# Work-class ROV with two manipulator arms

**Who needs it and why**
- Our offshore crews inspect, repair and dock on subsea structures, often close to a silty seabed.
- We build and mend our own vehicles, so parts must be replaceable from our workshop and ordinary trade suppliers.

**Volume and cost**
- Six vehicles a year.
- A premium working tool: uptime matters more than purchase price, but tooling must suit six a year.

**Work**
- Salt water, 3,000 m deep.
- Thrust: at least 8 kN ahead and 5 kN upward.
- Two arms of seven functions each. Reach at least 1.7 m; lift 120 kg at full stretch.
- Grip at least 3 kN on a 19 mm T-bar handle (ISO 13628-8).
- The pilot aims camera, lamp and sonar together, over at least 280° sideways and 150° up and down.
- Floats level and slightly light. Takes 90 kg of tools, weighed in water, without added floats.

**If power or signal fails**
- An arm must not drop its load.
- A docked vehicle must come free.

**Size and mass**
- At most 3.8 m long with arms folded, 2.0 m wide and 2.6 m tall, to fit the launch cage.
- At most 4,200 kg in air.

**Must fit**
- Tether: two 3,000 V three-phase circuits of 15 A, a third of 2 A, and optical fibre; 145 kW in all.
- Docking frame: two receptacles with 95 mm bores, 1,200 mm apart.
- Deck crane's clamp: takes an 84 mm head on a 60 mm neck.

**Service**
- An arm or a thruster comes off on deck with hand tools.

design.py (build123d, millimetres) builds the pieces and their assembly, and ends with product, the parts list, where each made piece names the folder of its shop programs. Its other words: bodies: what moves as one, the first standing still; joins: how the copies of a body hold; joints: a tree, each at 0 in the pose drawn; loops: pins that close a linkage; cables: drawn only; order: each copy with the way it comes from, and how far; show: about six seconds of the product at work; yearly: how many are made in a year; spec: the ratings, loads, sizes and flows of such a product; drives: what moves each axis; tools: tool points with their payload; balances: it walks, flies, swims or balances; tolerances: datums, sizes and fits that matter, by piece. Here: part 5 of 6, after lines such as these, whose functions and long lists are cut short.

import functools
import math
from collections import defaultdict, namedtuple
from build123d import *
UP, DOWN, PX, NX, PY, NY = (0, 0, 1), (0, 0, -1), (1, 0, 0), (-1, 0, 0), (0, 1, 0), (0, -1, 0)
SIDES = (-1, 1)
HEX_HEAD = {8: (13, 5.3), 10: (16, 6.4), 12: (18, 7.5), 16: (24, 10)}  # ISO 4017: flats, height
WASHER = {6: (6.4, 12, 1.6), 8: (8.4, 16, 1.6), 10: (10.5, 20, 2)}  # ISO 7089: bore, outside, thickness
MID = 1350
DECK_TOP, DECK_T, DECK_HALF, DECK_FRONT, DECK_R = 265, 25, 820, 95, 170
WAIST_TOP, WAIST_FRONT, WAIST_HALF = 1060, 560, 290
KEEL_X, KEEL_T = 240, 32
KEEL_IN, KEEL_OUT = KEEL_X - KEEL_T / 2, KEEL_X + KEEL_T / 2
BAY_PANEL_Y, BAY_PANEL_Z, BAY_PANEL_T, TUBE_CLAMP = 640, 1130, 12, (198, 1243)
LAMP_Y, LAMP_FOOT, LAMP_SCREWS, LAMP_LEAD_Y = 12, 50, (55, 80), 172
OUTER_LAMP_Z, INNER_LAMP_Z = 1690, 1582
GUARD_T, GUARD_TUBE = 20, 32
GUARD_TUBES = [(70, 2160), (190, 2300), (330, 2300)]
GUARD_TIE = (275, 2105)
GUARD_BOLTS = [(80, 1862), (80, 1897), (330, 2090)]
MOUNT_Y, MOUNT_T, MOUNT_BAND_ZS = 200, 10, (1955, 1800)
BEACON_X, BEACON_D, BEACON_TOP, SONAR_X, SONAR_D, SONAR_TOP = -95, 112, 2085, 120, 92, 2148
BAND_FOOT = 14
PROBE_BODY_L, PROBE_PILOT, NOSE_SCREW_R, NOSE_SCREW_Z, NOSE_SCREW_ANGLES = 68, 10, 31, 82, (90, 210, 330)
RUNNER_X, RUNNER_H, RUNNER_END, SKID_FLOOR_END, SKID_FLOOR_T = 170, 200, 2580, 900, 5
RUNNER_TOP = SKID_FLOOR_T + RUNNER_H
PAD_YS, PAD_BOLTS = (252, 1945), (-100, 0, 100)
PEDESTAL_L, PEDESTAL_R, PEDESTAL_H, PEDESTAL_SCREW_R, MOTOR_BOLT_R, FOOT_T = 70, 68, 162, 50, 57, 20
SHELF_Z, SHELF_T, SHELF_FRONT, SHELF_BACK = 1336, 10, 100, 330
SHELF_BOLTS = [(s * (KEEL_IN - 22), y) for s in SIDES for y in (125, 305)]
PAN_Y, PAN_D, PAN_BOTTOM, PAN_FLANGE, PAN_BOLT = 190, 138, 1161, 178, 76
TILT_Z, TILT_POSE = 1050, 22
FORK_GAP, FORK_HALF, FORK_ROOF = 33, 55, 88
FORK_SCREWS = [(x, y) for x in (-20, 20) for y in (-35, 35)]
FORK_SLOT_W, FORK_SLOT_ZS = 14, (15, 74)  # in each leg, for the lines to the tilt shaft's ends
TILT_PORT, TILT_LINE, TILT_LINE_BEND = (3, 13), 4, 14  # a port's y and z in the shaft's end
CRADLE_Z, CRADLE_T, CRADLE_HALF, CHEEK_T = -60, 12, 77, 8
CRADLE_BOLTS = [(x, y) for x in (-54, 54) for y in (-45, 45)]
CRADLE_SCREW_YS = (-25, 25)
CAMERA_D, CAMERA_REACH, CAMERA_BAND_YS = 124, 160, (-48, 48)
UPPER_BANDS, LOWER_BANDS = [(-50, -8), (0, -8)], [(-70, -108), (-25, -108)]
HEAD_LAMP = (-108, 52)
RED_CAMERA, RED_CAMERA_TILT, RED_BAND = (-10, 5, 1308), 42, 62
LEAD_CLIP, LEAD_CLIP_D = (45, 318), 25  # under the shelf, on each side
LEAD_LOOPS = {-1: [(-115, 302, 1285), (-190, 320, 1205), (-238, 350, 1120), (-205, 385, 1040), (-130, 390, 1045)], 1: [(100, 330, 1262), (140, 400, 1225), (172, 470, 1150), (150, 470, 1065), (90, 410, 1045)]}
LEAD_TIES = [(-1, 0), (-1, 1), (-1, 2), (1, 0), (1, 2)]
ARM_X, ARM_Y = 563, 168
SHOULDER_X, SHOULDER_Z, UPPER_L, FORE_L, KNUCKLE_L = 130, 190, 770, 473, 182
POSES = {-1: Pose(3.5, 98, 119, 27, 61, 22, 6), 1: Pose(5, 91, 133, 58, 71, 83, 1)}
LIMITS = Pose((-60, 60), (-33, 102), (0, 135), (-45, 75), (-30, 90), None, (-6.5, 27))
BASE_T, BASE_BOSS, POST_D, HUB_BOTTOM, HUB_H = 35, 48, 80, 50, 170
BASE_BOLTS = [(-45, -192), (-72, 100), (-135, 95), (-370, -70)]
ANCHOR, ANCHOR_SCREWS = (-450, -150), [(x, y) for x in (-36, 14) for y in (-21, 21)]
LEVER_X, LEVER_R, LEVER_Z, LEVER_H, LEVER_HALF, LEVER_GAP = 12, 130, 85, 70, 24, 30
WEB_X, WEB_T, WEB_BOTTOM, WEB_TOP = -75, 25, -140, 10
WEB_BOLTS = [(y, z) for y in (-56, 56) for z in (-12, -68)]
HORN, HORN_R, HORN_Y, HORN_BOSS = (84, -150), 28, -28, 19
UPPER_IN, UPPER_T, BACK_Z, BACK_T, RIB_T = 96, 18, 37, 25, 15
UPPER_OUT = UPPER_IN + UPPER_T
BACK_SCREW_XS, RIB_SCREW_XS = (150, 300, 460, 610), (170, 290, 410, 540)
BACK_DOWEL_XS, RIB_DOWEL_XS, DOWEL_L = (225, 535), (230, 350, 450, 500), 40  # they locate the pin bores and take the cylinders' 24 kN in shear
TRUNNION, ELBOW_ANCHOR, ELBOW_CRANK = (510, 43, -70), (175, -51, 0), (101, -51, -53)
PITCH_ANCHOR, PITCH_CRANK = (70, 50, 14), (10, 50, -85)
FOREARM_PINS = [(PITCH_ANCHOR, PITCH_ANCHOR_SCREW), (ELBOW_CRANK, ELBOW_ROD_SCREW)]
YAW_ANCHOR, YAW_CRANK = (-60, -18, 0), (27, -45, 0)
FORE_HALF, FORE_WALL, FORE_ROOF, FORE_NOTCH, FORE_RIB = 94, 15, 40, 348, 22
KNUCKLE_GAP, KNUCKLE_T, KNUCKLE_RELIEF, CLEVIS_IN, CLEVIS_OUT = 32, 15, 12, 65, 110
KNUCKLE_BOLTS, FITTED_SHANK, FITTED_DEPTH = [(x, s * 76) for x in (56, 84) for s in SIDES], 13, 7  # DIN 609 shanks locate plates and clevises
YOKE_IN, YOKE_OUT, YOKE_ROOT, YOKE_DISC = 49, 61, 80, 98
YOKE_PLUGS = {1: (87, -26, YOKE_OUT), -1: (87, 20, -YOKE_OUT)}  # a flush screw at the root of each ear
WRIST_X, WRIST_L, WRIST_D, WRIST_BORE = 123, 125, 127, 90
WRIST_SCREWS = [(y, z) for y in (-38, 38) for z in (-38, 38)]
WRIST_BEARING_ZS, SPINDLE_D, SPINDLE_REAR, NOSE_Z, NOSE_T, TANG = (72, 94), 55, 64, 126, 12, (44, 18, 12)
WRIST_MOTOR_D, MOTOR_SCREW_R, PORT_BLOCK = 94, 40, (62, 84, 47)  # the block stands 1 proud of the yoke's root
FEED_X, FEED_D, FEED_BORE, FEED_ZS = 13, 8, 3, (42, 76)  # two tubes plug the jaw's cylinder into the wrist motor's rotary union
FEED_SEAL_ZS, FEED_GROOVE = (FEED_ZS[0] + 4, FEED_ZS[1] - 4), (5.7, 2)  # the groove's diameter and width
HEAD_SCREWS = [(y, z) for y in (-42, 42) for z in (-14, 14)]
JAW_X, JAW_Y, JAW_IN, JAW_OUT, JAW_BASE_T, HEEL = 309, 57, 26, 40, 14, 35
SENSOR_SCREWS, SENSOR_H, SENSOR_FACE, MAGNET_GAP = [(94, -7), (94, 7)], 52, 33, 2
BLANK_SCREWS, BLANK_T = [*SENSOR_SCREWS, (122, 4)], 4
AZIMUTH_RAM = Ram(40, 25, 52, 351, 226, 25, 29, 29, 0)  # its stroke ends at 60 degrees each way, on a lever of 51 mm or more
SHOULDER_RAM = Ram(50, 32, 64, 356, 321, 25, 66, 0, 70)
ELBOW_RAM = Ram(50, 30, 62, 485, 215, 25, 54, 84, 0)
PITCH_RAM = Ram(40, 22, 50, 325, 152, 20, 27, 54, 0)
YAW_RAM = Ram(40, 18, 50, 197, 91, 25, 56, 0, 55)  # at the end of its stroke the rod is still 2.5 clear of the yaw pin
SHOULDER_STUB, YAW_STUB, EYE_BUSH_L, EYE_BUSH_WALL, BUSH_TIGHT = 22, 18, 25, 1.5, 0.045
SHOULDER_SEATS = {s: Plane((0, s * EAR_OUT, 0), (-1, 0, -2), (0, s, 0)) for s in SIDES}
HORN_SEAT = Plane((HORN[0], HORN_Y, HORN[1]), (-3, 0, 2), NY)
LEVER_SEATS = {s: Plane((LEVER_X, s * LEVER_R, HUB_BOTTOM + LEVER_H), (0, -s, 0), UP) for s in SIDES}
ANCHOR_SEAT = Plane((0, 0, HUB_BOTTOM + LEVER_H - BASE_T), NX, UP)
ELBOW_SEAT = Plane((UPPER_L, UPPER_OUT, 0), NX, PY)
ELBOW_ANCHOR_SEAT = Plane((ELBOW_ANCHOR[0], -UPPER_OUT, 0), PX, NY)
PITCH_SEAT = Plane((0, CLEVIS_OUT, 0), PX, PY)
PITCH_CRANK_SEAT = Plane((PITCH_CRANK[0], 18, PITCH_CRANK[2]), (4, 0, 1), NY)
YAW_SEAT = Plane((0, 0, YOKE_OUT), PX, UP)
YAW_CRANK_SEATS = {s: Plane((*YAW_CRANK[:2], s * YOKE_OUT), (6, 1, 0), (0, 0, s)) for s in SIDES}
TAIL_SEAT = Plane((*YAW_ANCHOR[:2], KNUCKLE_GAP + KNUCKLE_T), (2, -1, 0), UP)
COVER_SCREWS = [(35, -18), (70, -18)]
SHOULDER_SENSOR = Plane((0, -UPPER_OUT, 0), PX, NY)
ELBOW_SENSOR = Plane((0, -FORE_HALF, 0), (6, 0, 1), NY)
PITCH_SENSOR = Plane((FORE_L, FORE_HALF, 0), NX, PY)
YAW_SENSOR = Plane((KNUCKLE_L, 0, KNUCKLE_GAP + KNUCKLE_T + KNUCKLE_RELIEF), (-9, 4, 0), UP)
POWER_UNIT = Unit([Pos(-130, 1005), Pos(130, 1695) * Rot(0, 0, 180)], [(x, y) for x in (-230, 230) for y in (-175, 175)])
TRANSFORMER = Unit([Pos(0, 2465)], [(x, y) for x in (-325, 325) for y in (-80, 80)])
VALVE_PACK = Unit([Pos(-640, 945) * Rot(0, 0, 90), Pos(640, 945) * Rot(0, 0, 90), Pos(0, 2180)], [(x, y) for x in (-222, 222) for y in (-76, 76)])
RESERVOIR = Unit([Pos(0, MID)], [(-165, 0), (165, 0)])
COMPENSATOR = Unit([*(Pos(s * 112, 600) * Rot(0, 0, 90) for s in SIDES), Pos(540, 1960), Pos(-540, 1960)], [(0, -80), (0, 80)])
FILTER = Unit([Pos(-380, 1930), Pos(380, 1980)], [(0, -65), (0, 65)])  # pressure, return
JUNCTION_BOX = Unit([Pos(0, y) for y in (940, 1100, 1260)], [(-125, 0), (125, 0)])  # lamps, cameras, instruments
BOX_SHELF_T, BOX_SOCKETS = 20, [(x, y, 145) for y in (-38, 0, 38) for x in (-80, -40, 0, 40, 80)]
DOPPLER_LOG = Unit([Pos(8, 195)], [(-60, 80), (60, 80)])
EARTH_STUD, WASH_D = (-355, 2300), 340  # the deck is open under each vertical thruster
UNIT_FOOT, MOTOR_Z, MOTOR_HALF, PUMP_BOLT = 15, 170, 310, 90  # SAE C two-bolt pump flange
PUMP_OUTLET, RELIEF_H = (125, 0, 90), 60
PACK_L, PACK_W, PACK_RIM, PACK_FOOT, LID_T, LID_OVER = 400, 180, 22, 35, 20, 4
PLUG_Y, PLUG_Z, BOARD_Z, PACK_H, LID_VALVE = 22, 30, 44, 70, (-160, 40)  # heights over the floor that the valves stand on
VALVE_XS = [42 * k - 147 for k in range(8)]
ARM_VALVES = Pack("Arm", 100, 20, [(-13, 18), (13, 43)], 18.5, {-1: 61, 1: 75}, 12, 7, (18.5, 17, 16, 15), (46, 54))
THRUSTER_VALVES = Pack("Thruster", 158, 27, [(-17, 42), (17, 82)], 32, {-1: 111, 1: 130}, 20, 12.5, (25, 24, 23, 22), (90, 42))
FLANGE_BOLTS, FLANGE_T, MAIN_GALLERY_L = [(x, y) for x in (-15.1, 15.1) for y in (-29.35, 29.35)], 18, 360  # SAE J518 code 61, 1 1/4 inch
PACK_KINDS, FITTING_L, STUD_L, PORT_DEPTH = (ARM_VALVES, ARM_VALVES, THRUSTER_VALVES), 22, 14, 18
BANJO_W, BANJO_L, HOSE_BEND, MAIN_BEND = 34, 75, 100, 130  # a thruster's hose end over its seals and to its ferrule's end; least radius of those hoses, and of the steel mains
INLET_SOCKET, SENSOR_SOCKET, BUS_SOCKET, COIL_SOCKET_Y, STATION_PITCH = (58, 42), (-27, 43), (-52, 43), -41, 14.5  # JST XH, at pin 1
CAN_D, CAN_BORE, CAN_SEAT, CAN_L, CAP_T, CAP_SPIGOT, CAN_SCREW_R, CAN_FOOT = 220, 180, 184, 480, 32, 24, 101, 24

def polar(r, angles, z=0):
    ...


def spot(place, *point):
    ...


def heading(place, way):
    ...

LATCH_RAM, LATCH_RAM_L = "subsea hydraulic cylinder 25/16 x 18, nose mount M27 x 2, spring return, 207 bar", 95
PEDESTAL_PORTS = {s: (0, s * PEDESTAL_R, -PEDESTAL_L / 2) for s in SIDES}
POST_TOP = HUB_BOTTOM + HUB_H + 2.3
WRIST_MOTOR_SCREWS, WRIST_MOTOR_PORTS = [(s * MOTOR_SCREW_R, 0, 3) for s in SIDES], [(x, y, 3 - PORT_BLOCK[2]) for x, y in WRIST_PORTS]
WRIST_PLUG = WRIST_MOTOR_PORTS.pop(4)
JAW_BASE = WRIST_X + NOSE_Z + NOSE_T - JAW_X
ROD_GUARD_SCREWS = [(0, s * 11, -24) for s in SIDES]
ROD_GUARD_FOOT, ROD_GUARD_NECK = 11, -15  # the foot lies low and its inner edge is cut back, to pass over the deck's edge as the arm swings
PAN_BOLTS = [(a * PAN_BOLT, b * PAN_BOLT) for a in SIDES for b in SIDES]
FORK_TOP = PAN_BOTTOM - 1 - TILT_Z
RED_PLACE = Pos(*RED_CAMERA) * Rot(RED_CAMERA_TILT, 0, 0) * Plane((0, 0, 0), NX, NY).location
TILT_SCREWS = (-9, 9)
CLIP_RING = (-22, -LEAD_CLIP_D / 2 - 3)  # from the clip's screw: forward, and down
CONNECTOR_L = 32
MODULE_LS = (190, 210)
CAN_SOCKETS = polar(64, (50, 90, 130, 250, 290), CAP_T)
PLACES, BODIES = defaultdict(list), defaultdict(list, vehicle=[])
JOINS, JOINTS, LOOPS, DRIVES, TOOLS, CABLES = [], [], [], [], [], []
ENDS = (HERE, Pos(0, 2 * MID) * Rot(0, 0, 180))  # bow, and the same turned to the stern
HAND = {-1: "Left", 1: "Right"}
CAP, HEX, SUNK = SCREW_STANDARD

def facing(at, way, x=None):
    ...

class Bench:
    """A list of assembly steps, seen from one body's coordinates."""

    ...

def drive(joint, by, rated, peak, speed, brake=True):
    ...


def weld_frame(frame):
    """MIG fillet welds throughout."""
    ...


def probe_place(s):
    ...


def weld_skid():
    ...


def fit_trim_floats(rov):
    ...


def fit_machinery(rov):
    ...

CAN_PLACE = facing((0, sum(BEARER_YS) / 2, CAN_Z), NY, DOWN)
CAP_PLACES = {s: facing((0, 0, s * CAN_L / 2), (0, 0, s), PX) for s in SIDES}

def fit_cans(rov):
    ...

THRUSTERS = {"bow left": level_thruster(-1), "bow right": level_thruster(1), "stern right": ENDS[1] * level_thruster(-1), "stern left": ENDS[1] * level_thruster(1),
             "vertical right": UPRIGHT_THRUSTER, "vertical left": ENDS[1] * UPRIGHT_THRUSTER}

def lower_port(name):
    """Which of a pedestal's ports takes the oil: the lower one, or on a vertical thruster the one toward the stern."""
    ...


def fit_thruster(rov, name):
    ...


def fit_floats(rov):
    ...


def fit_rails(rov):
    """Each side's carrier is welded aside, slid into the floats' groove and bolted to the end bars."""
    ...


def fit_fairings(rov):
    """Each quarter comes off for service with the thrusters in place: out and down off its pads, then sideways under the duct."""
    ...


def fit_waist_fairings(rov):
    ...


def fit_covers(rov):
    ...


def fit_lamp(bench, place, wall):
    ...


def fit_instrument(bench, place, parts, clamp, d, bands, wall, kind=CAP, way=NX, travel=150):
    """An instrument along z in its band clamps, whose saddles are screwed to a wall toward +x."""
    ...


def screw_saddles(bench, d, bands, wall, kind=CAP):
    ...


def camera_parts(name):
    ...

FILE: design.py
def lead_loop(s):
    """The middle of a bundle of the head's leads, from its clip on: points, and its direction at each."""
    points = [Vector(s * LEAD_CLIP[0], LEAD_CLIP[1] + CLIP_RING[0], SHELF_Z + CLIP_RING[1]), *map(Vector, LEAD_LOOPS[s])]
    return [(points[0], Vector(s, 0, 0))] + [(p, (after - before).normalized()) for before, p, after in zip(points, points[1:], points[2:] + points[-1:])]

def fit_head(rov):
    """Gives the benches of the head's instruments, for their cables."""
    head = rov.aside()
    shelf = head.put("Head shelf", Pos(0, 0, SHELF_Z))
    head.put("Shelf camera bracket", Pos(RED_CAMERA[0] - 31 - BAND_FOOT, 0), weld=shelf)
    pan = head.unit(["Pan actuator", "Pan rotor"], Pos(0, PAN_Y, PAN_BOTTOM), DOWN, bodies=["vehicle", "head fork"])
    head.screws(HEX, 8, 40, [(x, PAN_Y + y, SHELF_Z - 30) for x, y in PAN_BOLTS], DOWN)
    fit_instrument(head, RED_PLACE, camera_parts("Shelf camera"), "Small camera clamp", 62, [-RED_BAND], 12)
    for s in SIDES:
        clip = head.at(Pos(s * LEAD_CLIP[0], LEAD_CLIP[1], SHELF_Z))
        clip.put("Lead clip", way=DOWN, travel=60)
        clip.screws(CAP, 8, 12, [(0, 0, -2)], DOWN)
    fork = head.at(Pos(0, PAN_Y, TILT_Z), "head fork")
    fork.put("Tilt fork", way=DOWN)
    fork.screws(CAP, 8, 35, [(x, y, FORK_ROOF) for x, y in FORK_SCREWS], DOWN)
    cradle = fork.aside(Rot(TILT_POSE, 0, 0), "head cradle")
    cradle.put("Cradle plate", Pos(0, 0, CRADLE_Z))
    main_parts = ["Main camera", "Main camera collar", "Main camera hood", "Main camera bezel", "Main camera dome"]
    fitted = [(fit_instrument(cradle, facing((0, -CAMERA_REACH, CRADLE_Z - BAND_FOOT - CAMERA_D / 2), NY, UP), main_parts, "Camera clamp", CAMERA_D, [-CAMERA_REACH - y for y in CAMERA_BAND_YS], CRADLE_T, SUNK), 255)]
    tilt = cradle.step([fork.copy("Tilt rotor"), cradle.copy("Tilt actuator")])
    cradle.screws(HEX, 8, 20, [(x, y, CRADLE_Z + CRADLE_T + 10) for x, y in CRADLE_BOLTS], UP)
    head.fit("cradle", cradle, DOWN)
    for s in SIDES:
        fork.screws(HEX, 8, 35, [(s * FORK_HALF, y, 0) for y in TILT_SCREWS], (s, 0, 0))
    cradle, out = Bench(cradle.body, cradle.frame, head.steps), CRADLE_HALF + CHEEK_T
    beside = lambda s, d, bands, reach: (facing((s * (out + BAND_FOOT + d / 2), -reach, bands[0][1]), NY, (-s, 0, 0)), [-reach - y for y, _ in bands])
    sonar_place, sonar_bands = beside(1, CAMERA_D, UPPER_BANDS, 85)
    for s, piece, camera, clamp, d, reach, length in ((-1, "Lamp cheek", "Zoom camera", "Zoom camera clamp", 78, 190, 227), (1, "Sonar cheek", "Low light camera", "Small camera clamp", 62, 155, 187)):
        cheek = cradle.aside()
        cheek.put(piece, Pos(s * (out - CHEEK_T / 2), 0))
        place, bands = beside(s, d, LOWER_BANDS, reach)
        fitted.append((fit_instrument(cheek, place, camera_parts(camera), clamp, d, bands, CHEEK_T), length))
        if s < 0:
            fitted.append((fit_lamp(cheek, facing((-out - LAMP_FOOT, *HEAD_LAMP), NY, PX), CHEEK_T), 118))
        else:
            clamps = [cheek.at(sonar_place).put("Camera clamp", Pos(0, 0, z), NX) for z in sonar_bands]
            screw_saddles(cheek.at(sonar_place), CAMERA_D, sonar_bands, CHEEK_T)
        cradle.fit("cheek", cheek, (s, 0, 0))
        cradle.screws(CAP, 6, 20, [(s * out, y, CRADLE_Z + CRADLE_T / 2) for y in CRADLE_SCREW_YS], (s, 0, 0))
    sonar = cradle.at(sonar_place)  # it hides the cheek's screws, so it slides into its clamps last
    housing = sonar.unit(["Imaging sonar", "Imaging sonar head"])[0]
    JOINS.extend([clamp, housing, "clamp"] for clamp in clamps)
    fitted.append((sonar, 150))
    rov.fit("sensor head", head, DOWN, 120)
    rov.screws(HEX, 8, 16, [(x, y, SHELF_Z + SHELF_T + 6) for x, y in SHELF_BOLTS], UP)
    for s, k in LEAD_TIES:
        point, way = lead_loop(s)[k + 1]
        rov.steps.append({"put": [rov.copy("Cable tie", facing(point, way, way.cross(Vector(PY))) * Pos(0, 0, -3.8))], "in_place": "tied"})
    fork.joint("head pan", "vehicle", UP, (-165, 165))
    cradle.joint("head tilt", "head fork", PX, (-90, 90), TILT_POSE)
    drive("head pan", pan, 60, 60, 15, brake=False)
    drive("head tilt", tilt, 40, 40, 15, brake=False)
    return fitted


def fit_bow_gear(rov):
    """Gives the benches of the lamps, for their cables."""
    for parts, clamp, x, d, top in ((["Beacon"], "Beacon clamp", BEACON_X, BEACON_D, BEACON_TOP), (["Scanning sonar", "Scanning sonar head"], "Sonar clamp", SONAR_X, SONAR_D, SONAR_TOP)):
        fit_instrument(rov, facing((x, MOUNT_Y - BAND_FOOT - d / 2, top), UP, PY), parts, clamp, d, [z - top for z in MOUNT_BAND_ZS], MOUNT_T, way=UP, travel=500)
    guard = rov.aside()
    cheek = guard.put("Guard cheek", Pos(GUARD_T / 2 - KEEL_IN, 0))
    rungs = [guard.put("Guard tube", Pos(0, y, z), PX, weld=cheek) for y, z in GUARD_TUBES] + [guard.put("Guard tie", Pos(0, *GUARD_TIE), PX, weld=cheek)]
    guard.put("Guard cheek", Pos(KEEL_IN - GUARD_T / 2, 0), PX, weld=rungs)
    rov.fit("top guard", guard, travel=400)
    lamps = []
    for s in SIDES:
        for bolts, reach in ((GUARD_BOLTS[:2], (0, -200, 400)), (GUARD_BOLTS[2:], (0, 200, 400))):
            rov.screws(HEX, 12, 40, [(s * (KEEL_IN - GUARD_T), y, z) for y, z in bolts], (-s, 0, 0), reach)
        lamps.append(fit_lamp(rov, facing((s * (KEEL_IN - LAMP_FOOT), LAMP_Y, INNER_LAMP_Z), NY, (s, 0, 0)), KEEL_T))
        lamps += [fit_lamp(rov, end * facing((s * (KEEL_OUT + LAMP_FOOT), LAMP_Y, OUTER_LAMP_Z), NY, (-s, 0, 0)), KEEL_T) for end in ENDS]
    return lamps


def handed(point, s):
    return (point[0], s * point[1], *point[2:])


def handed_seat(seat, s):
    return Plane(handed(tuple(seat.origin), s), handed(tuple(seat.x_dir), s), handed(tuple(seat.z_dir), s))


Hung = namedtuple("Hung", "parts bench")  # a cylinder's barrel and rod, and the rod's bench with the cylinder's steps


def hang_cylinder(arm, piece, ram, link, anchor, other, crank, axis):
    """A cylinder from an anchor on one link to a crank pin on another; its eyes are bushed."""
    a, b, pivot = spot(link.frame, *anchor), spot(other.frame, *crank), heading(link.frame, axis)
    name, length = f"{arm} {piece.lower()}", (b - a).length
    barrel = Bench(f"{name} barrel", facing(a, (b - a).cross(pivot), b - a))
    rod = barrel.at(Pos(length, 0), f"{name} rod")
    barrel.joint(f"{name} swing", link.body, PY)
    rod.joint(f"{name} stroke", barrel.body, PX, (ram.closed, ram.closed + ram.stroke), length, "slide")
    LOOPS.append({"between": [rod.body, other.body], "at": list(b), "axis": list(pivot)})
    parts = barrel.step([barrel.copy(f"{piece} barrel"), rod.copy(f"{piece} rod")])
    for end, eye, width in list(zip((barrel, rod), parts, (ram.butt, ram.eye)))[bool(ram.tail):]:
        for k, y in [(k, width / 2 - EYE_BUSH_L) for k in SIDES] if width > 2 * EYE_BUSH_L else [(1, -EYE_BUSH_L / 2)]:
            end.put("Large eye bush" if ram.pin == 25 else "Small eye bush", facing((0, k * y, 0), (0, k, 0)), (0, k, 0), 40, press=eye)
    return Hung(parts, rod)


def wrist_motor_place(s):
    """Its three thick hoses lie on the side away from the yaw rod."""
    return facing((WRIST_X, 0, 0), PX, (0, s, 0))


def build_hand(arm, s, yoke):
    """Wrist motor, spindle and jaw, on the yoke."""
    pose, along = POSES[s], facing((WRIST_X, 0, 0), PX, PY)
    rolled = Rot(pose.roll, 0, 0)
    hand = yoke.aside(rolled, f"{arm} hand")
    turned = yoke.at(Rot(90 - 90 * s, 0, 0))
    turned.put("Wrist yoke")
    for k, mouth in YOKE_PLUGS.items():
        turned.screws(SUNK, 6, 10, [mouth], (0, 0, k))
    cartridge = yoke.aside(wrist_motor_place(s))
    motor = cartridge.step([cartridge.copy("Wrist motor"), hand.copy("Wrist rotor", along)])
    cartridge.o_ring("Wrist motor seal", Pos(0, 0, 6.7), UP, motor[0])
    yoke.fit("wrist motor", cartridge, PX, 100)
    yoke.screws(CAP, 6, 60, [(YOKE_ROOT, k * MOTOR_SCREW_R, 0) for k in SIDES], NX)
    ports = yoke.at(wrist_motor_place(s))
    ports.put("Bulkhead connector", facing(WRIST_PLUG, DOWN, PX), DOWN, 40)
    ports.step([ports.copy("Hose coupling", facing(p, DOWN, PX)) for p in WRIST_MOTOR_PORTS], DOWN, 40)
    case = yoke.aside(along)
    spindle = Bench(hand.body, hand.frame * along, case.steps)
    housing, rings = case.put("Wrist housing"), ["Wrist bearing inner ring", "Wrist bearing outer ring"]
    front = case.unit(rings, Pos(0, 0, WRIST_BEARING_ZS[1]), UP, bodies=[hand.body, yoke.body])
    case.put("Wrist seal", Pos(0, 0, WRIST_L - 11), press=housing)
    shaft = spindle.put("Wrist spindle")  # a tube anvil backs the front inner ring through the open rear bore
    rear = case.unit(rings, Pos(0, 0, WRIST_BEARING_ZS[0]), DOWN, bodies=[hand.body, yoke.body])  # a mandrel bears on both of its rings at once
    for inner, outer in (front, rear):
        JOINS.extend([[outer, housing, "press"], [shaft, inner, "press"]])
    spindle.put("Spindle circlip", Pos(0, 0, WRIST_BEARING_ZS[0] - 2.1), DOWN, snap=shaft)
    yoke.fit("wrist", case, PX)
    yoke.screws(CAP, 8, 60, [(YOKE_ROOT, y, z) for y, z in WRIST_SCREWS], NX)
    hand.joint(f"{arm} roll", yoke.body, PX)
    drive(f"{arm} roll", motor, 170, 205, 210, brake=False)

    jaw = yoke.at(rolled * Pos(JAW_X, 0), hand.body)
    opening = [HEEL * math.tan(math.radians(a)) for a in (*LIMITS.jaw, pose.jaw)]
    slide = jaw.at(Pos(opening[2], 0), f"{arm} jaw piston")
    cartridge = jaw.aside()
    ram = cartridge.step([jaw.copy("Jaw cylinder"), slide.copy("Jaw piston")])
    cartridge.o_ring("Jaw cylinder seal", facing((JAW_BASE - 8.35, 0, 0), PX), NX, ram[0])
    for k in SIDES:
        feed = cartridge.aside(Pos(-JAW_X, 0) * along * Pos(k * FEED_X, 0))
        tube = feed.put("Feed tube")
        for z, way in zip(FEED_SEAL_ZS, (DOWN, UP)):
            feed.o_ring("Feed seal", Pos(0, 0, z), way, tube)
        cartridge.fit("feed tube", feed, NX, 20)
    jaw.fit("jaw cylinder", cartridge, PX, 150)
    jaw.put("Jaw head", way=PX)
    jaw.screws(CAP, 8, 25, [(JAW_BASE + JAW_BASE_T, y, z) for y, z in HEAD_SCREWS], PX)
    pinned, lever = slide.aside(), HEEL / math.cos(math.radians(pose.jaw))
    crosshead = pinned.put("Jaw crosshead")
    pivots = {k: Pos(0, k * JAW_Y) * Rot(90 - 90 * k, 0, 0) for k in SIDES}
    fingers = {k: jaw.at(pivots[k] * Rot(0, 0, pose.jaw), f"{arm} {which} finger") for k, which in zip(SIDES, ("lower", "upper"))}
    for k, finger in fingers.items():
        block = Bench(f"{finger.body} block", finger.frame * Pos(0, -lever), pinned.steps)
        block.put("Heel block", way=PY, travel=40)
        pinned.put("Dowel", Pos(0, k * (JAW_Y - HEEL), -DOWEL_L / 2), press=crosshead)
        finger.joint(finger.body, hand.body, UP)
        block.joint(block.body, finger.body, NY, (HEEL, HEEL / math.cos(math.radians(LIMITS.jaw[1]))), lever, "slide")
        LOOPS.append({"between": [block.body, slide.body], "at": list(block.frame.position), "axis": list(heading(jaw.frame, UP))})
    slide.fit("crosshead", pinned, PX, 80)
    slide.put("Small lock nut", facing((12, 0, 0), PX, UP), PX, 60)
    slide.joint(f"{arm} jaw", hand.body, PX, opening[:2], opening[2], "slide")
    drive(f"{arm} jaw", ram, 16000, 16900, 15)
    for k, pivot in pivots.items():
        fingers[k].put("Finger", way=PY)
        jaw.put("Finger pin", pivot, travel=90)
        for z in SIDES:
            jaw.put("Finger washer", facing((0, k * JAW_Y, z * JAW_OUT), (0, 0, z)), (0, 0, z), 20)
            jaw.screws(HEX, 12, 20, [(0, k * JAW_Y, z * (JAW_OUT + 3))], (0, 0, z))
    TOOLS.append({"on": f"Jaw head-{len(PLACES['Jaw head'])}", "at": list(spot(jaw.frame, 75, 0, 0)), "payload_kg": 120})


def fit_arm(rov, s):
    """Builds an arm from its base outward and bolts it to the deck. Gives its links' benches."""
    arm, pose = HAND[s].lower(), POSES[s]
    base = Bench(frame=Pos(s * ARM_X, ARM_Y, DECK_TOP) * Rot(0, 0, -90))
    turret = base.aside(Rot(0, 0, pose.azimuth), f"{arm} turret")
    shoulder = turret.at(Pos(SHOULDER_X, 0, SHOULDER_Z))
    upper = shoulder.aside(Rot(0, -pose.shoulder, 0), f"{arm} upper arm")
    fore = upper.aside(Pos(UPPER_L, 0) * Rot(0, pose.elbow, 0), f"{arm} forearm")
    knuckle = fore.aside(Pos(FORE_L, 0) * Rot(0, pose.pitch, 0), f"{arm} knuckle")
    yoke = knuckle.aside(Pos(KNUCKLE_L, 0) * Rot(0, 0, -s * pose.yaw), f"{arm} wrist")
    on_arm = lambda link: Bench(link.body, link.frame, base.steps)

    turret.joint(f"{arm} azimuth", base.body, UP, LIMITS.azimuth, pose.azimuth)
    upper.joint(f"{arm} shoulder", turret.body, NY, LIMITS.shoulder, pose.shoulder)
    fore.joint(f"{arm} elbow", upper.body, PY, LIMITS.elbow, pose.elbow)
    knuckle.joint(f"{arm} pitch", fore.body, PY, LIMITS.pitch, pose.pitch)
    yoke.joint(f"{arm} yaw", knuckle.body, (0, 0, -s), LIMITS.yaw, pose.yaw)
    azimuth_ram = hang_cylinder(arm, "Azimuth", AZIMUTH_RAM, base, handed((*ANCHOR, LEVER_Z), s), turret, (LEVER_X, -s * LEVER_R, LEVER_Z), UP)
    shoulder_ram = hang_cylinder(arm, "Shoulder", SHOULDER_RAM, upper, TRUNNION, shoulder, (HORN[0], TRUNNION[1], HORN[1]), NY)
    elbow_ram = hang_cylinder(arm, "Elbow", ELBOW_RAM, upper, ELBOW_ANCHOR, fore, ELBOW_CRANK, PY)
    pitch_ram = hang_cylinder(arm, "Pitch", PITCH_RAM, fore, handed(PITCH_ANCHOR, s), knuckle, handed(PITCH_CRANK, s), PY)
    yaw_ram = hang_cylinder(arm, "Yaw", YAW_RAM, knuckle, handed(YAW_ANCHOR, s), yoke, handed(YAW_CRANK, s), UP)
    # 207 bar less 5% for the seals, in the lifting direction. Rated: at the angle with least in hand over the load; peak: at the longest lever.
    for axis, ram, rated, peak, speed in (("azimuth", azimuth_ram, 770, 1960, 30), ("shoulder", shoulder_ram, 3250, 6600, 25), ("elbow", elbow_ram, 1600, 4400, 30), ("pitch", pitch_ram, 1030, 2100, 30), ("yaw", yaw_ram, 570, 1020, 40)):
        drive(f"{arm} {axis}", ram.parts, rated, peak, speed)

    foot = base.put(f"{HAND[s]} arm base")
    base.put("Azimuth post", way=DOWN, travel=240, press=foot)
    anchor = base.at(Pos(*handed(ANCHOR, s), BASE_T))
    anchor.put("Azimuth anchor")
    anchor.screws(CAP, 12, 40, [(x, y, 14 - BASE_T) for x, y in ANCHOR_SCREWS], DOWN)
    hub = turret.put("Turret hub")
    for z, way in ((HUB_BOTTOM, DOWN), (HUB_BOTTOM + HUB_H, UP)):
        turret.put("Azimuth bush", facing((0, 0, z), way), way, press=hub)
    shoulder.put("Shoulder bracket", way=PX)
    shoulder.screws(HEX, 16, 50, [(WEB_X + WEB_T, y, z) for y, z in WEB_BOLTS], PX)
    base.fit("turret", turret)
    base.put("Azimuth cap", Pos(0, 0, POST_TOP))
    base.screws(HEX, 16, 35, [(0, 0, POST_TOP + 10)], UP)
    base.fit("cylinder", azimuth_ram.bench, (0, -s, 0), 150)
    anchor.pin("Azimuth pin", ANCHOR_SEAT, 90)
    on_arm(turret).pin("Azimuth pin", LEVER_SEATS[-s], 150)

    back = upper.put("Upper arm back")
    rib = upper.put("Upper arm rib", way=DOWN)
    upper.put("Shoulder trunnion bush", facing((TRUNNION[0], RIB_T / 2, TRUNNION[2]), NY), NY, 30, press=rib)
    upper.screws(CAP, 8, 40, [(x, 0, BACK_Z + BACK_T) for x in RIB_SCREW_XS], UP)
    for x in RIB_DOWEL_XS:
        upper.put("Dowel", Pos(x, 0, BACK_Z - DOWEL_L / 2), travel=60, press=[back, rib])
    upper.fit("cylinder", shoulder_ram.bench, PY, 150)
    for k in SIDES:
        plate = upper.put(f"Upper arm {HAND[k].lower()} plate", way=(0, k, 0))
        upper.screws(CAP, 10, 25, [(x, k * (UPPER_OUT - 9), BACK_Z + BACK_T / 2) for x in BACK_SCREW_XS], (0, k, 0))
        for x in BACK_DOWEL_XS:
            upper.put("Dowel", facing((x, k * (UPPER_OUT - DOWEL_L), BACK_Z + BACK_T / 2), (0, k, 0)), (0, k, 0), 60, press=[back, plate])
        upper.put("Pivot bush", facing((0, k * UPPER_OUT, 0), (0, k, 0)), (0, k, 0), 30, press=plate)
    upper.put("Shoulder trunnion bush", facing((TRUNNION[0], UPPER_IN, TRUNNION[2]), PY), PY, 30, press=plate)
    on_arm(upper).fit("upper arm", upper, (1, 0, -1))
    for seat in SHOULDER_SEATS.values():
        on_arm(shoulder).pin("Shoulder pin", seat, 70)
    on_arm(shoulder).pin("Cylinder pin", HORN_SEAT, 240)
    on_arm(shoulder_ram.bench).put("Rod guard", way=DOWN)
    on_arm(shoulder_ram.bench).screws(SUNK, 8, 20, [(x, y, z - ROD_GUARD_FOOT) for x, y, z in ROD_GUARD_SCREWS], DOWN)

    channel = fore.put("Forearm")
    for x in (0, FORE_L):
        for k in SIDES:
            fore.put("Pivot bush", facing((x, k * FORE_HALF, 0), (0, k, 0)), (0, k, 0), 30, press=channel)
    for ram, piece, ((x, _, z), screw) in zip((pitch_ram, elbow_ram), ("Pitch anchor pin", "Elbow rod pin"), FOREARM_PINS):
        fore.fit("cylinder", ram.bench, DOWN, 150)
        fore.put(piece, facing((x, 0, z), (0, s, 0), Vector(screw.way).cross(Vector(PY))), (0, s, 0), 200)
        fore.screws(CAP, screw.size, screw.length, [Vector(x, 0, z) + Vector(screw.way) * screw.seat], screw.way)
    on_arm(upper).fit("forearm", fore, DOWN)
    on_arm(upper).pin("Elbow pin", ELBOW_SEAT, 240)
    on_arm(upper).pin("Cylinder pin", ELBOW_ANCHOR_SEAT, 140)

    face = KNUCKLE_GAP + KNUCKLE_T
    plates = {-1: knuckle.put(f"{HAND[s]} knuckle bottom")}
    knuckle.step([knuckle.copy("Knuckle clevis", Rot(turn, 0, 0)) for turn in (0, 180)])
    bolt_on = lambda k: knuckle.step([knuckle.copy("Fitted bolt", facing((x, y, k * (face + KNUCKLE_RELIEF)), (0, 0, k))) for x, y in KNUCKLE_BOLTS], (0, 0, k), 60)
    bolt_on(-1)
    knuckle.fit("cylinder", yaw_ram.bench, UP, 150)
    plates[1] = knuckle.put(f"{HAND[s]} knuckle top")
    bolt_on(1)
    for k in SIDES:
        knuckle.put("Yaw trunnion bush", facing((*handed(YAW_ANCHOR, s)[:2], k * KNUCKLE_GAP), (0, 0, k)), (0, 0, k), 30, press=plates[k])
    knuckle.keeper(handed_seat(TAIL_SEAT, s))
    knuckle.put("Arm anode", Pos(0, s * COVER_SCREWS[0][1], face + KNUCKLE_RELIEF))
    knuckle.screws(CAP, 6, 12, [(x, s * y, face + KNUCKLE_RELIEF + 4) for x, y in COVER_SCREWS], UP)
    for k in SIDES:
        knuckle.put("Pivot bush", facing((KNUCKLE_L, 0, k * face), (0, 0, k)), (0, 0, k), 30, press=plates[k])
    on_arm(knuckle).fit("knuckle", knuckle, (1, 0, 1))
    for turn in (0, 180):
        on_arm(knuckle).at(Rot(turn, 0, 0)).pin("Pitch pin", PITCH_SEAT, 60)
    on_arm(knuckle).pin("Pitch rod pin", handed_seat(PITCH_CRANK_SEAT, s), 65, (80, 0, -80))

    build_hand(arm, s, yoke)
    on_arm(yoke).fit("hand", yoke, PX)
    turned = on_arm(yoke).at(Rot(90 - 90 * s, 0, 0))
    turned.pin("Yaw pin", YAW_SEAT, 130)
    turned.pin("Yaw rod pin", YAW_CRANK_SEATS[-s], 125)
    sensed = ((upper, SHOULDER_SENSOR, turret), (fore, ELBOW_SENSOR, upper), (fore, PITCH_SENSOR, knuckle), (knuckle, handed_seat(YAW_SENSOR, s), yoke))
    for link, seat, pinned in sensed if s < 0 else ():
        there = on_arm(link).at(seat.location)
        there.at(body=pinned.body).put("Long magnet" if pinned is yoke else "Short magnet", Pos(0, 0, SENSOR_FACE - MAGNET_GAP), travel=45)
        there.put("Position sensor")
        there.screws(CAP, 6, 60, [(x, y, SENSOR_H) for x, y in SENSOR_SCREWS], UP)
    if s > 0:
        there = on_arm(knuckle).at(YAW_SENSOR.location)
        there.put("Sensor blank")
        there.screws(CAP, 6, 12, [(x, y, BLANK_T) for x, y in BLANK_SCREWS], UP)
    rov.fit(f"{arm} arm", base, NY, 900)
    for bolts, out in ((BASE_BOLTS[:1], (600, 0, 0)), (BASE_BOLTS[1:], (0, s * 600, 0))):
        rov.at(base.frame).screws(HEX, 16, 60, [(x, s * y, BASE_T) for x, y in bolts], UP, out)
    return base, turret, upper, fore, knuckle, yoke


ROV = Bench()
weld_frame(ROV)
fit_trim_floats(ROV)
ROV.fit("skid", weld_skid(), DOWN)
ROV.screws(HEX, 16, 50, [(s * RUNNER_X, y + step, DECK_TOP) for s in SIDES for y in PAD_YS for step in PAD_BOLTS], UP)
fit_machinery(ROV)
fit_cans(ROV)
fit_waist_fairings(ROV)
for thruster in list(THRUSTERS)[:4]:
    fit_thruster(ROV, thruster)
fit_fairings(ROV)
INSTRUMENTS = fit_head(ROV)
LAMPS = fit_bow_gear(ROV)
fit_floats(ROV)
for thruster in list(THRUSTERS)[4:]:
    fit_thruster(ROV, thruster)
fit_rails(ROV)
fit_covers(ROV)
ARMS = {hand: fit_arm(ROV, hand) for hand in SIDES}


# Cables and hoses

HOSE, GREEN, ORANGE, BLUE, AMBER = "black rubber", "#55b82e plastic", "#d9661f plastic", "#1f6fae plastic", "#d9a514 plastic"
DECK = ROV.at(Pos(0, 0, DECK_TOP))
ARM_PACKS, THRUSTER_PACK = {s: DECK.at(place) for s, place in zip(SIDES, VALVE_PACK.places)}, DECK.at(VALVE_PACK.places[2])
SPEED_SPLITTER = THRUSTER_PACK.via((310, -PLUG_Y, 266), UP)
LAMP_SOCKETS, CAMERA_SOCKETS, DATA_SOCKETS = ([spot(Pos(0, 0, WAIST_TOP + BOX_SHELF_T) * place, *p) for p in BOX_SOCKETS] for place in JUNCTION_BOX.places)
# Behind each turret its lines lie in a loose loop, 370 longer than their way to it: azimuth, shoulder and elbow together draw 240 from it
SERVICE_LOOP = [(-232, -210, 190), (-297, -93, 210), (-322, 27, 215), (-255, 105, 228), (-170, 65, 248)]
ELBOW_WRAP = 32  # the radius between the two layers of hose
LOOM_Z, FINE_HOSE, ARM_HOSE = 1272, 6, 9  # 3 bore for jaws, head and latches; 5 bore for the arms, where cold oil loses 20 bar at full roll speed
DRAIN_HOSE = 14  # 10 bore, for the cases of pumps and thruster motors
DELIVERY_BEND, SUCTION_BEND = 180, 165  # on the centre lines of the pumps' hoses, SAE 100R17 and half-bend SAE 100R4


def lay(d, finish, *stops):
    """stops: points of a bench, or plain points on the vehicle. Without a direction, a stop follows its neighbours."""
    stops = [stop if isinstance(stop, list) else ROV.via(stop) for stop in stops]
    through = []
    for (_, before, _), (body, point, way), (_, after, _) in zip(stops[:1] + stops, stops, stops[1:] + stops[-1:]):
        through.append([body, list(point), list(way or sum((leg.normalized() for leg in (point - before, after - point) if leg.length), Vector()).normalized())])
    CABLES.append({"d": d, "finish": finish, "through": through})


def from_socket(sockets, x, y):
    """Takes a junction box's next free socket, and bends over toward (x, y)."""
    p = sockets.pop(0 if y < 0 else -1)
    return ROV.via(p, UP), ROV.via((p.X + 45 * x, p.Y + 45 * y, LOOM_Z), (x, y, 0))


def kind_of(pack):
    return THRUSTER_VALVES if pack is THRUSTER_PACK else ARM_VALVES


def from_valve(pack, station, port):
    return pack.via((VALVE_XS[station], port * (PACK_W / 2 + FITTING_L), kind_of(pack).ports[port]), (0, port, 0))


def pack_plug(pack, k, way):
    """The connector for power and bus (k = 1), or for the sensors (k = -1)."""
    return pack.via((PACK_L / 2 + CONNECTOR_L, k * PLUG_Y, kind_of(pack).floor + PLUG_Z), way)


def pack_filler(pack, way):
    return pack.via((-PACK_L / 2 - FITTING_L, 0, kind_of(pack).floor + PLUG_Z), way)


def bent(r, *corners, on=ROV):
    """Stops along straight runs on one body, with an arc of radius r round each corner."""
    points = [Vector(p) for p in corners]
    stops = [on.via(points[0], points[1] - points[0])]
    for before, corner, after in zip(points, points[1:], points[2:]):
        a, b = (corner - before).normalized(), (after - corner).normalized()
        half = math.radians(a.get_angle(b)) / 2
        leg, middle = r * math.tan(half), corner + (b - a).normalized() * (r / math.cos(half) - r)
        stops += [on.via(corner - a * leg, a), on.via(middle, a + b), on.via(corner + b * leg, b)]
    return *stops, on.via(points[-1], points[-1] - points[-2])


def bow_loom(sockets, x):
    """Forward under the gyro and over the bay panel."""
    return *from_socket(sockets, 0, -1), ROV.via((x, 760, LOOM_Z), NY), (x, 690, 1320), ROV.via((x, 620, 1372), NY)


def deck_loom(x):
    """Aft from the instruments' box and down between the waist beams."""
    return *from_socket(DATA_SOCKETS, 0, 1), (x, 1470, 1200), ROV.via((x, 1490, 1030), DOWN)


def can_socket(s, k):
    return ROV.at(ENDS[1] * CAN_PLACE * CAP_PLACES[s]).via(Vector(CAN_SOCKETS[k]) + Vector(0, 0, CONNECTOR_L), DOWN)


def lay_power():
    box = DECK.at(TRANSFORMER.places[0])
    lay(35, AMBER, box.via((0, 0, 560), UP), (0, 2540, 1040), ROV.via((0, 2850, 1170), PY))  # tether
    for s, place, run in zip(SIDES, POWER_UNIT.places, ([(-180, 1750, 690), (-180, 1350, 760), (-250, 1190, 790), (-340, 1060, 760)], [(200, 1800, 760), (310, 1730, 760)])):
        motor, rise = DECK.at(place), [(s * 285, 2265, 485), (s * 255, 2195, 585), (s * 180, 2090, 670), (s * 175, 1960, 700)]
        lay(20, ORANGE, box.via((s * 280, -110, 190), NY), *rise, *run, motor.via((-270, 0, MOTOR_Z + 190), DOWN))
        lay(6, BLUE, *deck_loom(s * 35), (s * 120, MID + s * 170, 900), (s * 150, MID + s * 300, 740), motor.via((-190, 0, MOTOR_Z + 150), DOWN))  # moisture and temperature
    lay(14, ORANGE, box.via((120, -80, 400), UP), (110, 2340, 1000), (80, 2230, 1380), can_socket(1, 3))  # 120 V to the power supply
    lay(8, AMBER, box.via((170, -80, 400), UP), (170, 2300, 1060), (170, 2050, 1180), (150, 1600, 1220), (120, 1400, 1300), (80, 1360, 1430), can_socket(-1, 3))  # fibre
    for k, sockets in enumerate((LAMP_SOCKETS, CAMERA_SOCKETS, DATA_SOCKETS)):
        lane, rise = 16 * (k - 1), can_socket(-1, k)[1]
        socket, over = from_socket(sockets, 0, 1)
        run = [ROV.via(socket[1] + Vector(0, 0, 150), UP)] if sockets is DATA_SOCKETS else [over, (rise.X + lane, 1325, 1290), (rise.X, 1355, rise.Z - 40)]  # the last box lies under the floats' gap
        lay(10, HOSE, socket, *run, can_socket(-1, k))  # video, data and switching
        lay(12, HOSE, *from_socket(sockets, 0, 1), (lane - 100, 1400, 1262), (lane - 100, 1950, 1262), (lane - 80, 2110, 1330), can_socket(1, k))  # 24 V, on its own fuse
    lay(8, GREEN, box.via((-300, -70, 80), NX), box.via((-355, -110, 60), NY), DECK.via((*EARTH_STUD, WASHER[8][2] + HEX_HEAD[8][1]), DOWN))  # earth, 16 mm2
    for s, pack in ARM_PACKS.items():
        lay(10, BLUE, *deck_loom(s * 160), (s * 180, 1400, 900), (s * 200, 1270, 800), (s * 420, 1190, 640), (s * 600, 1240, 440), pack_plug(pack, 1, NX))
    lay(10, BLUE, *deck_loom(130), (160, 1620, 880), (280, 1900, 660), (320, 2080, 560), (320, 2180, 480), pack_plug(THRUSTER_PACK, 1, NX))


def wire_valve_pack(pack):
    """From the bulkhead connectors to the board, and two leads from the board to each coil."""
    sensors = SENSOR_SOCKET if pack is THRUSTER_PACK else BUS_SOCKET
    pack, plug, over = pack.at(Pos(0, 0, kind_of(pack).floor)), BOARD_Z + 8, BOARD_Z + 22
    for (x, y), k, lane in ((INLET_SOCKET, 1, 42), (sensors, -1, 28)):
        lay(4, BLUE, pack.via((PACK_L / 2 - 18, k * PLUG_Y, PLUG_Z), NX), pack.via((162, k * PLUG_Y, BOARD_Z + 4)), pack.via((125, lane, over), NX), pack.via((x + 20, lane, over), NX), pack.via((x, y, plug), DOWN))
    for k, valve in enumerate(VALVE_XS):
        x, s = STATION_PITCH * (k - 3.5), math.copysign(1, valve)
        lane = COIL_SOCKET_Y - 8 + 2.5 * abs(k - 3.5)
        for pin, finish in ((-0.6, ORANGE), (1.9, HOSE)):
            z = over - 0.6 * s * pin
            lay(1.3, finish, pack.via((x + pin, COIL_SOCKET_Y, plug), UP), pack.via((x + 13 * s, lane, z), (s, 0, 0)), pack.via((68 * s, lane, z), (s, 0, 0)), pack.via((82 * s - pin, lane, BOARD_Z), DOWN), pack.via((valve, -17, 17 + pin), PY))


def wire_can():
    can, face = ROV.at(ENDS[1] * CAN_PLACE), CAN_L / 2 - CAP_SPIGOT
    for s in SIDES:
        cap = can.at(CAP_PLACES[s])
        for x, y, _ in CAN_SOCKETS[:4]:
            lay(6, ORANGE if s > 0 else BLUE, cap.via((x, y, CAP_T - 18), DOWN), cap.via((x, y, -CAP_SPIGOT), DOWN), cap.via((x, math.copysign(36, y), -CAP_SPIGOT - 30), (0, -y, 0)))
    lay(4, ORANGE, *(can.via((0, 0, s * (face - length))) for s, length in zip(SIDES, MODULE_LS)))  # 24 V to the multiplexer

def lay_oil():
    """Bores: suction 38, each pump's delivery 25, the mains 32, a thruster's 13; the oil runs at 6.5 m/s at most."""
    pressure, back = (DECK.at(place) for place in FILTER.places)
    pumps = [DECK.at(place * Pos(MOTOR_HALF, 0, MOTOR_Z)) for place in POWER_UNIT.places]
    # The bow pump's hose passes outside the middle post and comes down on the filter; the stern pump's loops over its motor into the filter's side
    runs = [[(300, 1430, 770), (-20, 1595, 705), spot(pressure.frame, 0, 0, 670), spot(pressure.frame, 0, 0, 345)], [(80, 1655, 810), spot(pressure.frame, 460, 0, 275), spot(pressure.frame, 44, 0, 275)]]
    for end, pump, rise, run in zip(ENDS, pumps, (250, 225), runs):
        tank, outlet = ROV.at(end * RESERVOIR.places[0]), pump.at(Pos(*PUMP_OUTLET))
        lay(50, HOSE, *bent(SUCTION_BEND, *(spot(tank.frame * Rot(0, 0, -21), x, 0, 565) for x in (139, 250)), spot(pump.frame, 175, 164, 45), spot(pump.frame, 175, 74, 0)))
        lay(36, HOSE, *bent(DELIVERY_BEND, *(spot(outlet.frame, 0, 0, RELIEF_H + z) for z in (0, rise)), *run))
        lay(28, HOSE, outlet.via((0, 28, RELIEF_H / 2), PY), ROV.at(end).via((KEEL_X + 30, 1225, 640), (-1, 1, 0.5)), tank.at(Rot(0, 0, -35)).via((139, 0, 660), NX))  # relief
        lay(DRAIN_HOSE, HOSE, pump.via((100, 74, 55), PY), tank.at(Rot(0, 0, -50)).via((139, 0, 500), NX))  # case drain
    lay(42, HOSE, back.via((0, 0, 345), UP), (330, 1900, 790), (170, 1760, 800), (60, 1610, 770), ROV.via((45, MID + 132, 760), (-1, -3, 0)))
    gallery = lambda pack, k, s, reach: pack.via((s * (PACK_L / 2 + reach), *kind_of(pack).galleries[k]), (-s, 0, 0))
    for k, (vessel, s) in enumerate(zip((pressure, back), SIDES)):
        flange = gallery(THRUSTER_PACK, k, s, FLANGE_T + FITTING_L)[1]
        outlet = spot(vessel.frame, 0, 44, 55 + 25 * k)
        lay(42, "stainless steel", *bent(MAIN_BEND, outlet, (outlet.X, flange.Y, flange.Z), flange))  # 316 tube 42 x 5, bent cold, with a flange welded to each end
        for hand, pack in ARM_PACKS.items():  # along the deck's edge, outside the vertical thrusters' wash
            z = DECK_TOP + 45 + 20 * k
            over = [] if hand == s else [(s * 280, 1925 - 20 * k, z), (0, 1935 - 20 * k, z), (hand * 280, 1915 - 20 * k, z)]
            run = [(hand * 480, 1845, z), (hand * 700, 1760, z), (hand * 785, 1550, z), (hand * 780, 1340, z)]
            lay(16, HOSE, vessel.via((s * 44 if hand == s else -s * 44, 0, 60 + 20 * k), (hand, -0.5, 0)), *over, *run, gallery(pack, k, 1, FITTING_L))
    for name, place in THRUSTERS.items():
        motor, s, j = ROV.at(place * Pos(0, 0, -PEDESTAL_L - 162)), 1 if "right" in name else -1, ("stern", "vertical", "bow").index(name.split()[0])
        x, lane, fore = VALVE_XS[j if s < 0 else 7 - j], s * (190 - 35 * j), -1 if j == 2 else 1
        for port in SIDES:  # up from the banjos, forward between cross brace and post, and out to the motor
            start = spot(THRUSTER_PACK.frame, x, port * (PACK_W + BANJO_W) / 2, THRUSTER_VALVES.ports[port] + BANJO_L)
            z = (860, 905, 905)[j] + 12 * port
            rise = [start + Vector(0, 0, 70), (lane, start.Y if port < 0 else 2080, z)]
            if j == 1:
                end = spot(motor.frame, 20 * port, 0, -23)
                run = [(lane, 1570, z), (end.X, 1570, z), (end.X, end.Y, z)]
            else:
                end = spot(motor.frame, 46, 0, 0) - Vector(0, 0, 20 * port)
                under = end + heading(place, PX) * (170 - 12 * port)
                run = [(lane, MID + fore * 215, z), (under.X, MID + fore * 290, z), under]
            lay(20, HOSE, *bent(HOSE_BEND, start, *rise, *run, end))
        run = [[(s * 400, 1620, 950), (s * 520, 1700, 1060)], [(s * 330, 1500, 960), (s * 470, 1400, 970)], [(s * 180, 1400, 940), (s * 200, 1260, 930), (s * 400, 1120, 970), (s * 520, 1030, 1100)]][j]
        lay(5, BLUE, SPEED_SPLITTER, (205, 2060, 700), (150, 1980, 780), (s * 40, 1850, 920), (s * 150, 1560, 940), *run, motor.via((0, 0, -23), UP) if j == 1 else motor.via((46, 0, 0), NX))  # speed sensor
        lay(DRAIN_HOSE, HOSE, motor.via((0, 25, -23), DOWN) if j == 1 else motor.via((46, 0, 14), PX), *[(a, b - 12, c - 8) for a, b, c in run[::-1][:3]], ROV.via((s * 80, MID + 50 - 50 * j, DECK_TOP + 560), DOWN))  # case drain
    lay(18, BLUE, pack_plug(THRUSTER_PACK, -1, PX), SPEED_SPLITTER)  # moulded six-way splitter
    for station, s in zip((3, 4), SIDES):  # to the latches: forward over the deck, down past the Doppler log and behind the skid's beam
        a, x = 4 * s, VALVE_XS[station]
        lay(FINE_HOSE, "stainless steel", from_valve(THRUSTER_PACK, station, 1), ROV.via((x, 2325, 450), UP), ROV.via((s * 14, 2250, 545), NY), ROV.via((a, 1960, 600), NY), (110 + a, 1520, 860), (150 + a, 1150, 860), (170 + a, 760, 780),
            (195 + a, 560, 440), (180 + a, 300, 305), ROV.via((135, 215 + a, 284), NX), ROV.via((101, 208 + a, 258), DOWN), (70, 180 + a, 220), (25 + a, 110, 205), (9 + a, 30, 190), ROV.via((s * RUNNER_X, 20, RUNNER_TOP + 8), (s, 0, 0)),
            (s * 440, 25, 180), (s * 580, -80, 120), ROV.at(probe_place(s)).via((0, 0, -PROBE_PILOT - LATCH_RAM_L), UP))


def lay_compensation():
    """Every oil-filled housing is held 0.4 bar over the sea. No 3000 V housing shares its oil with a shaft seal; the wrists drain to the reservoir."""
    motors = [DECK.at(place).via((-270, -108, MOTOR_Z + 108), (0, 1, -1)) for place in POWER_UNIT.places]
    boxes = [(108, 670, 800), (95, 790, 950), (60, 810, 1090)]
    valves = [[(s * 190, 620, 760), (s * 480, 680, 560), (s * 610, 660, 440), pack_filler(ARM_PACKS[s], PX)] for s in SIDES]
    stern = [(20, 690, 760), (-150, 1000, 820), (-165, 1500, 820), (-170, 2000, 780), (-275, 2170, 520), pack_filler(THRUSTER_PACK, PX)]
    shelf = [[*boxes, (165, 860, 1130), ROV.via((105, place.position.Y - 30, 1150), NX)] for place in JUNCTION_BOX.places]
    lines = [[[(-170, 660, 760), (-190, 770, 740), motors[0]]], [*valves, stern, *shelf], [[(490, 1920, 740), motors[1]], [(470, 2010, 720), (430, 2100, 540), (390, 2300, 445), DECK.at(TRANSFORMER.places[0]).via((300, 0, 200), NX)]], []]
    for name, place in THRUSTERS.items():
        s, k = 1 if "right" in name else -1, lower_port(name)
        over = [(-440, 1910, 800)] + [(0, 1905, 900)] * (s > 0)
        run = {"stern": [(s * 420, 1850, 900), (s * 470, 1825, 1005), (s * 560, 1850, 1012)], "vertical": [(s * 330, 1790, 830), (s * 420, 1560, 900), (s * 480, 1500, 1150)],
               "bow": [(s * 150, 1820, 920), (s * 170, 1600, 970), (s * 170, 1200, 970), (s * 380, 1060, 990), (s * 560, 870, 1020)]}[name.split()[0]]
        lines[3].append([*over, *run, ROV.at(place).via(Vector(PEDESTAL_PORTS[k]) + Vector(0, k * FITTING_L), (0, -k, 0))])
    for place, runs in zip(COMPENSATOR.places, lines):
        for run in runs:
            lay(8, AMBER, DECK.at(place).via((0, 0, 425), UP), *run)


def lay_bow_gear():
    for (bench, length), sockets, s, k in zip(INSTRUMENTS, (CAMERA_SOCKETS, CAMERA_SOCKETS, LAMP_SOCKETS, CAMERA_SOCKETS, DATA_SOCKETS), (-1, -1, -1, 1, 1), (0, 1, 2, 0, 1)):
        x, y, _ = polar(6.4, [120 * k + 90])[0]
        loop = [ROV.at(facing(point, way, way.cross(Vector(PY)))).via((x, y, 0), UP) for point, way in lead_loop(s)]
        lay(11, BLUE if sockets is DATA_SOCKETS else GREEN, *bow_loom(sockets, s * (6 + 11 * k)), (s * 8, 460, 1335 - 12 * k), (s * 2, 335, 1318 - 8 * k), *loop, bench.via((0, 0, -length - 45), UP), bench.via((0, 0, -length), UP))
    for lamp in LAMPS:
        x, y, z = lamp.frame.position
        s, plug = 1 if x > 0 else -1, lamp.via((0, 0, -118), UP)
        if y > MID:
            lay(8, HOSE, *from_socket(LAMP_SOCKETS, 0, 1), (s * 170, 1300, 1250), (s * 190, 2200, 1260), (s * 190, 2420, 1400), (s * 170, 2500, 1620), ROV.via((s * KEEL_X, 2 * MID - LAMP_LEAD_Y, z), (s, 0, 0)), plug)
        elif abs(x) > KEEL_X:
            lay(8, HOSE, *bow_loom(LAMP_SOCKETS, s * 75), (s * 80, 370, 1420), (s * 130, 220, 1620), ROV.via((s * KEEL_X, LAMP_LEAD_Y, z), (s, 0, 0)), plug)
        else:
            lay(8, HOSE, *bow_loom(LAMP_SOCKETS, s * 85), (s * 95, 370, 1410), (s * 150, 240, 1540), plug)
    for x, z in ((BEACON_X, BEACON_TOP - 400), (SONAR_X, SONAR_TOP - 420)):
        lane = math.copysign(60, x)
        lay(8, HOSE, *bow_loom(DATA_SOCKETS, lane), (lane, 340, 1400), (x - lane / 3, 190, 1500), ROV.via((x, MOUNT_Y - BAND_FOOT - (BEACON_D if x < 0 else SONAR_D) / 2, z), UP))
    lay(8, HOSE, *bow_loom(CAMERA_SOCKETS, -45), (-30, 300, 1440), ROV.at(RED_PLACE).via((0, 0, -157), UP))
    lay(8, BLUE, *bow_loom(DATA_SOCKETS, 40)[:3], (30, 680, 1340), (10, 660, 1420), ROV.at(CAN_PLACE).via((0, 0, 230), DOWN))  # gyro
    pan = lambda x, y: [(x, 400, 1400), (x, PAN_Y + 70 + y, 1400), ROV.via((x, PAN_Y + 20 + y, SHELF_Z), DOWN)]
    lay(6, BLUE, *bow_loom(DATA_SOCKETS, 30), *pan(0, 0))  # pan and tilt encoders
    fork, (port_y, port_z), r = Bench("head fork", PLACES["Tilt fork"][0]), TILT_PORT, TILT_LINE_BEND
    # Two steel tubes and the encoder's cable run on from the pan rotor's passages, down the fork's legs, into the tilt shaft: both are fast to the fork, so no line flexes
    for s, k, finish in ((-1, -1, "stainless steel"), (1, -1, "stainless steel"), (-1, 1, HOSE)):
        corners = [(4, FORK_TOP), (4, FORK_SLOT_ZS[1]), (FORK_GAP + r + 2, FORK_SLOT_ZS[1]), (FORK_GAP + r + 2, port_z), (FORK_GAP, port_z)]
        lay(TILT_LINE, finish, *bent(r, *((s * x, k * port_y, z) for x, z in corners), on=fork))
    for s, pack in ARM_PACKS.items():
        for port in SIDES:
            rise = [pack.via((147, port * 150, 125))] + ([] if port == s else [pack.via((147, port * 100, 220))]) + [(s * 500, 1090 + 4 * port, 560)]
            rise += [(s * 330, 1100, 760 + 5 * port), (s * 330, 850, 860 + 5 * port)]
            if s < 0:
                lane = 4 * port - 104
                lay(FINE_HOSE, HOSE, from_valve(pack, 7, port), *rise, (4 * port - 186, 830, 1030), (4 * port - 160, 760, 1200), (lane, 685, 1320), ROV.via((lane, 620, 1372), NY), *pan(-12, 10 * port))
            else:  # in steel tube, up the face of the bay panel
                x, y = TUBE_CLAMP[0] + 10 * port, BAY_PANEL_Y - BAY_PANEL_T - 11
                lay(FINE_HOSE, "stainless steel", from_valve(pack, 7, port), *rise, (300, 650, 900 + 5 * port), ROV.via((x, y, 1020), UP), ROV.via((x, y, 1275), UP), (x - 45, y - 20, 1318 + 4 * port), (x - 105, 520, 1335), *pan(12, 10 * port))
    log = DECK.at(DOPPLER_LOG.places[0])
    lay(10, ORANGE, *deck_loom(70), (30, 1380, 930), (25, 900, 830), (20, 640, 560), (25, 530, 520), (120, 460, 480), (165, 340, 430), (160, 240, 375), log.via((96, 0, 85), NX))  # depth sensor
    lay(10, AMBER, *deck_loom(100), (60, 1380, 930), (40, 900, 800), (-10, 620, 520), (-110, 470, 470), (-185, 330, 420), (-170, 230, 370), log.via((-96, 0, 85), PX))
    lay(6, BLUE, *deck_loom(0), (0, 1420, 930), DECK.at(RESERVOIR.places[0]).via((0, 0, 585), DOWN))  # oil level
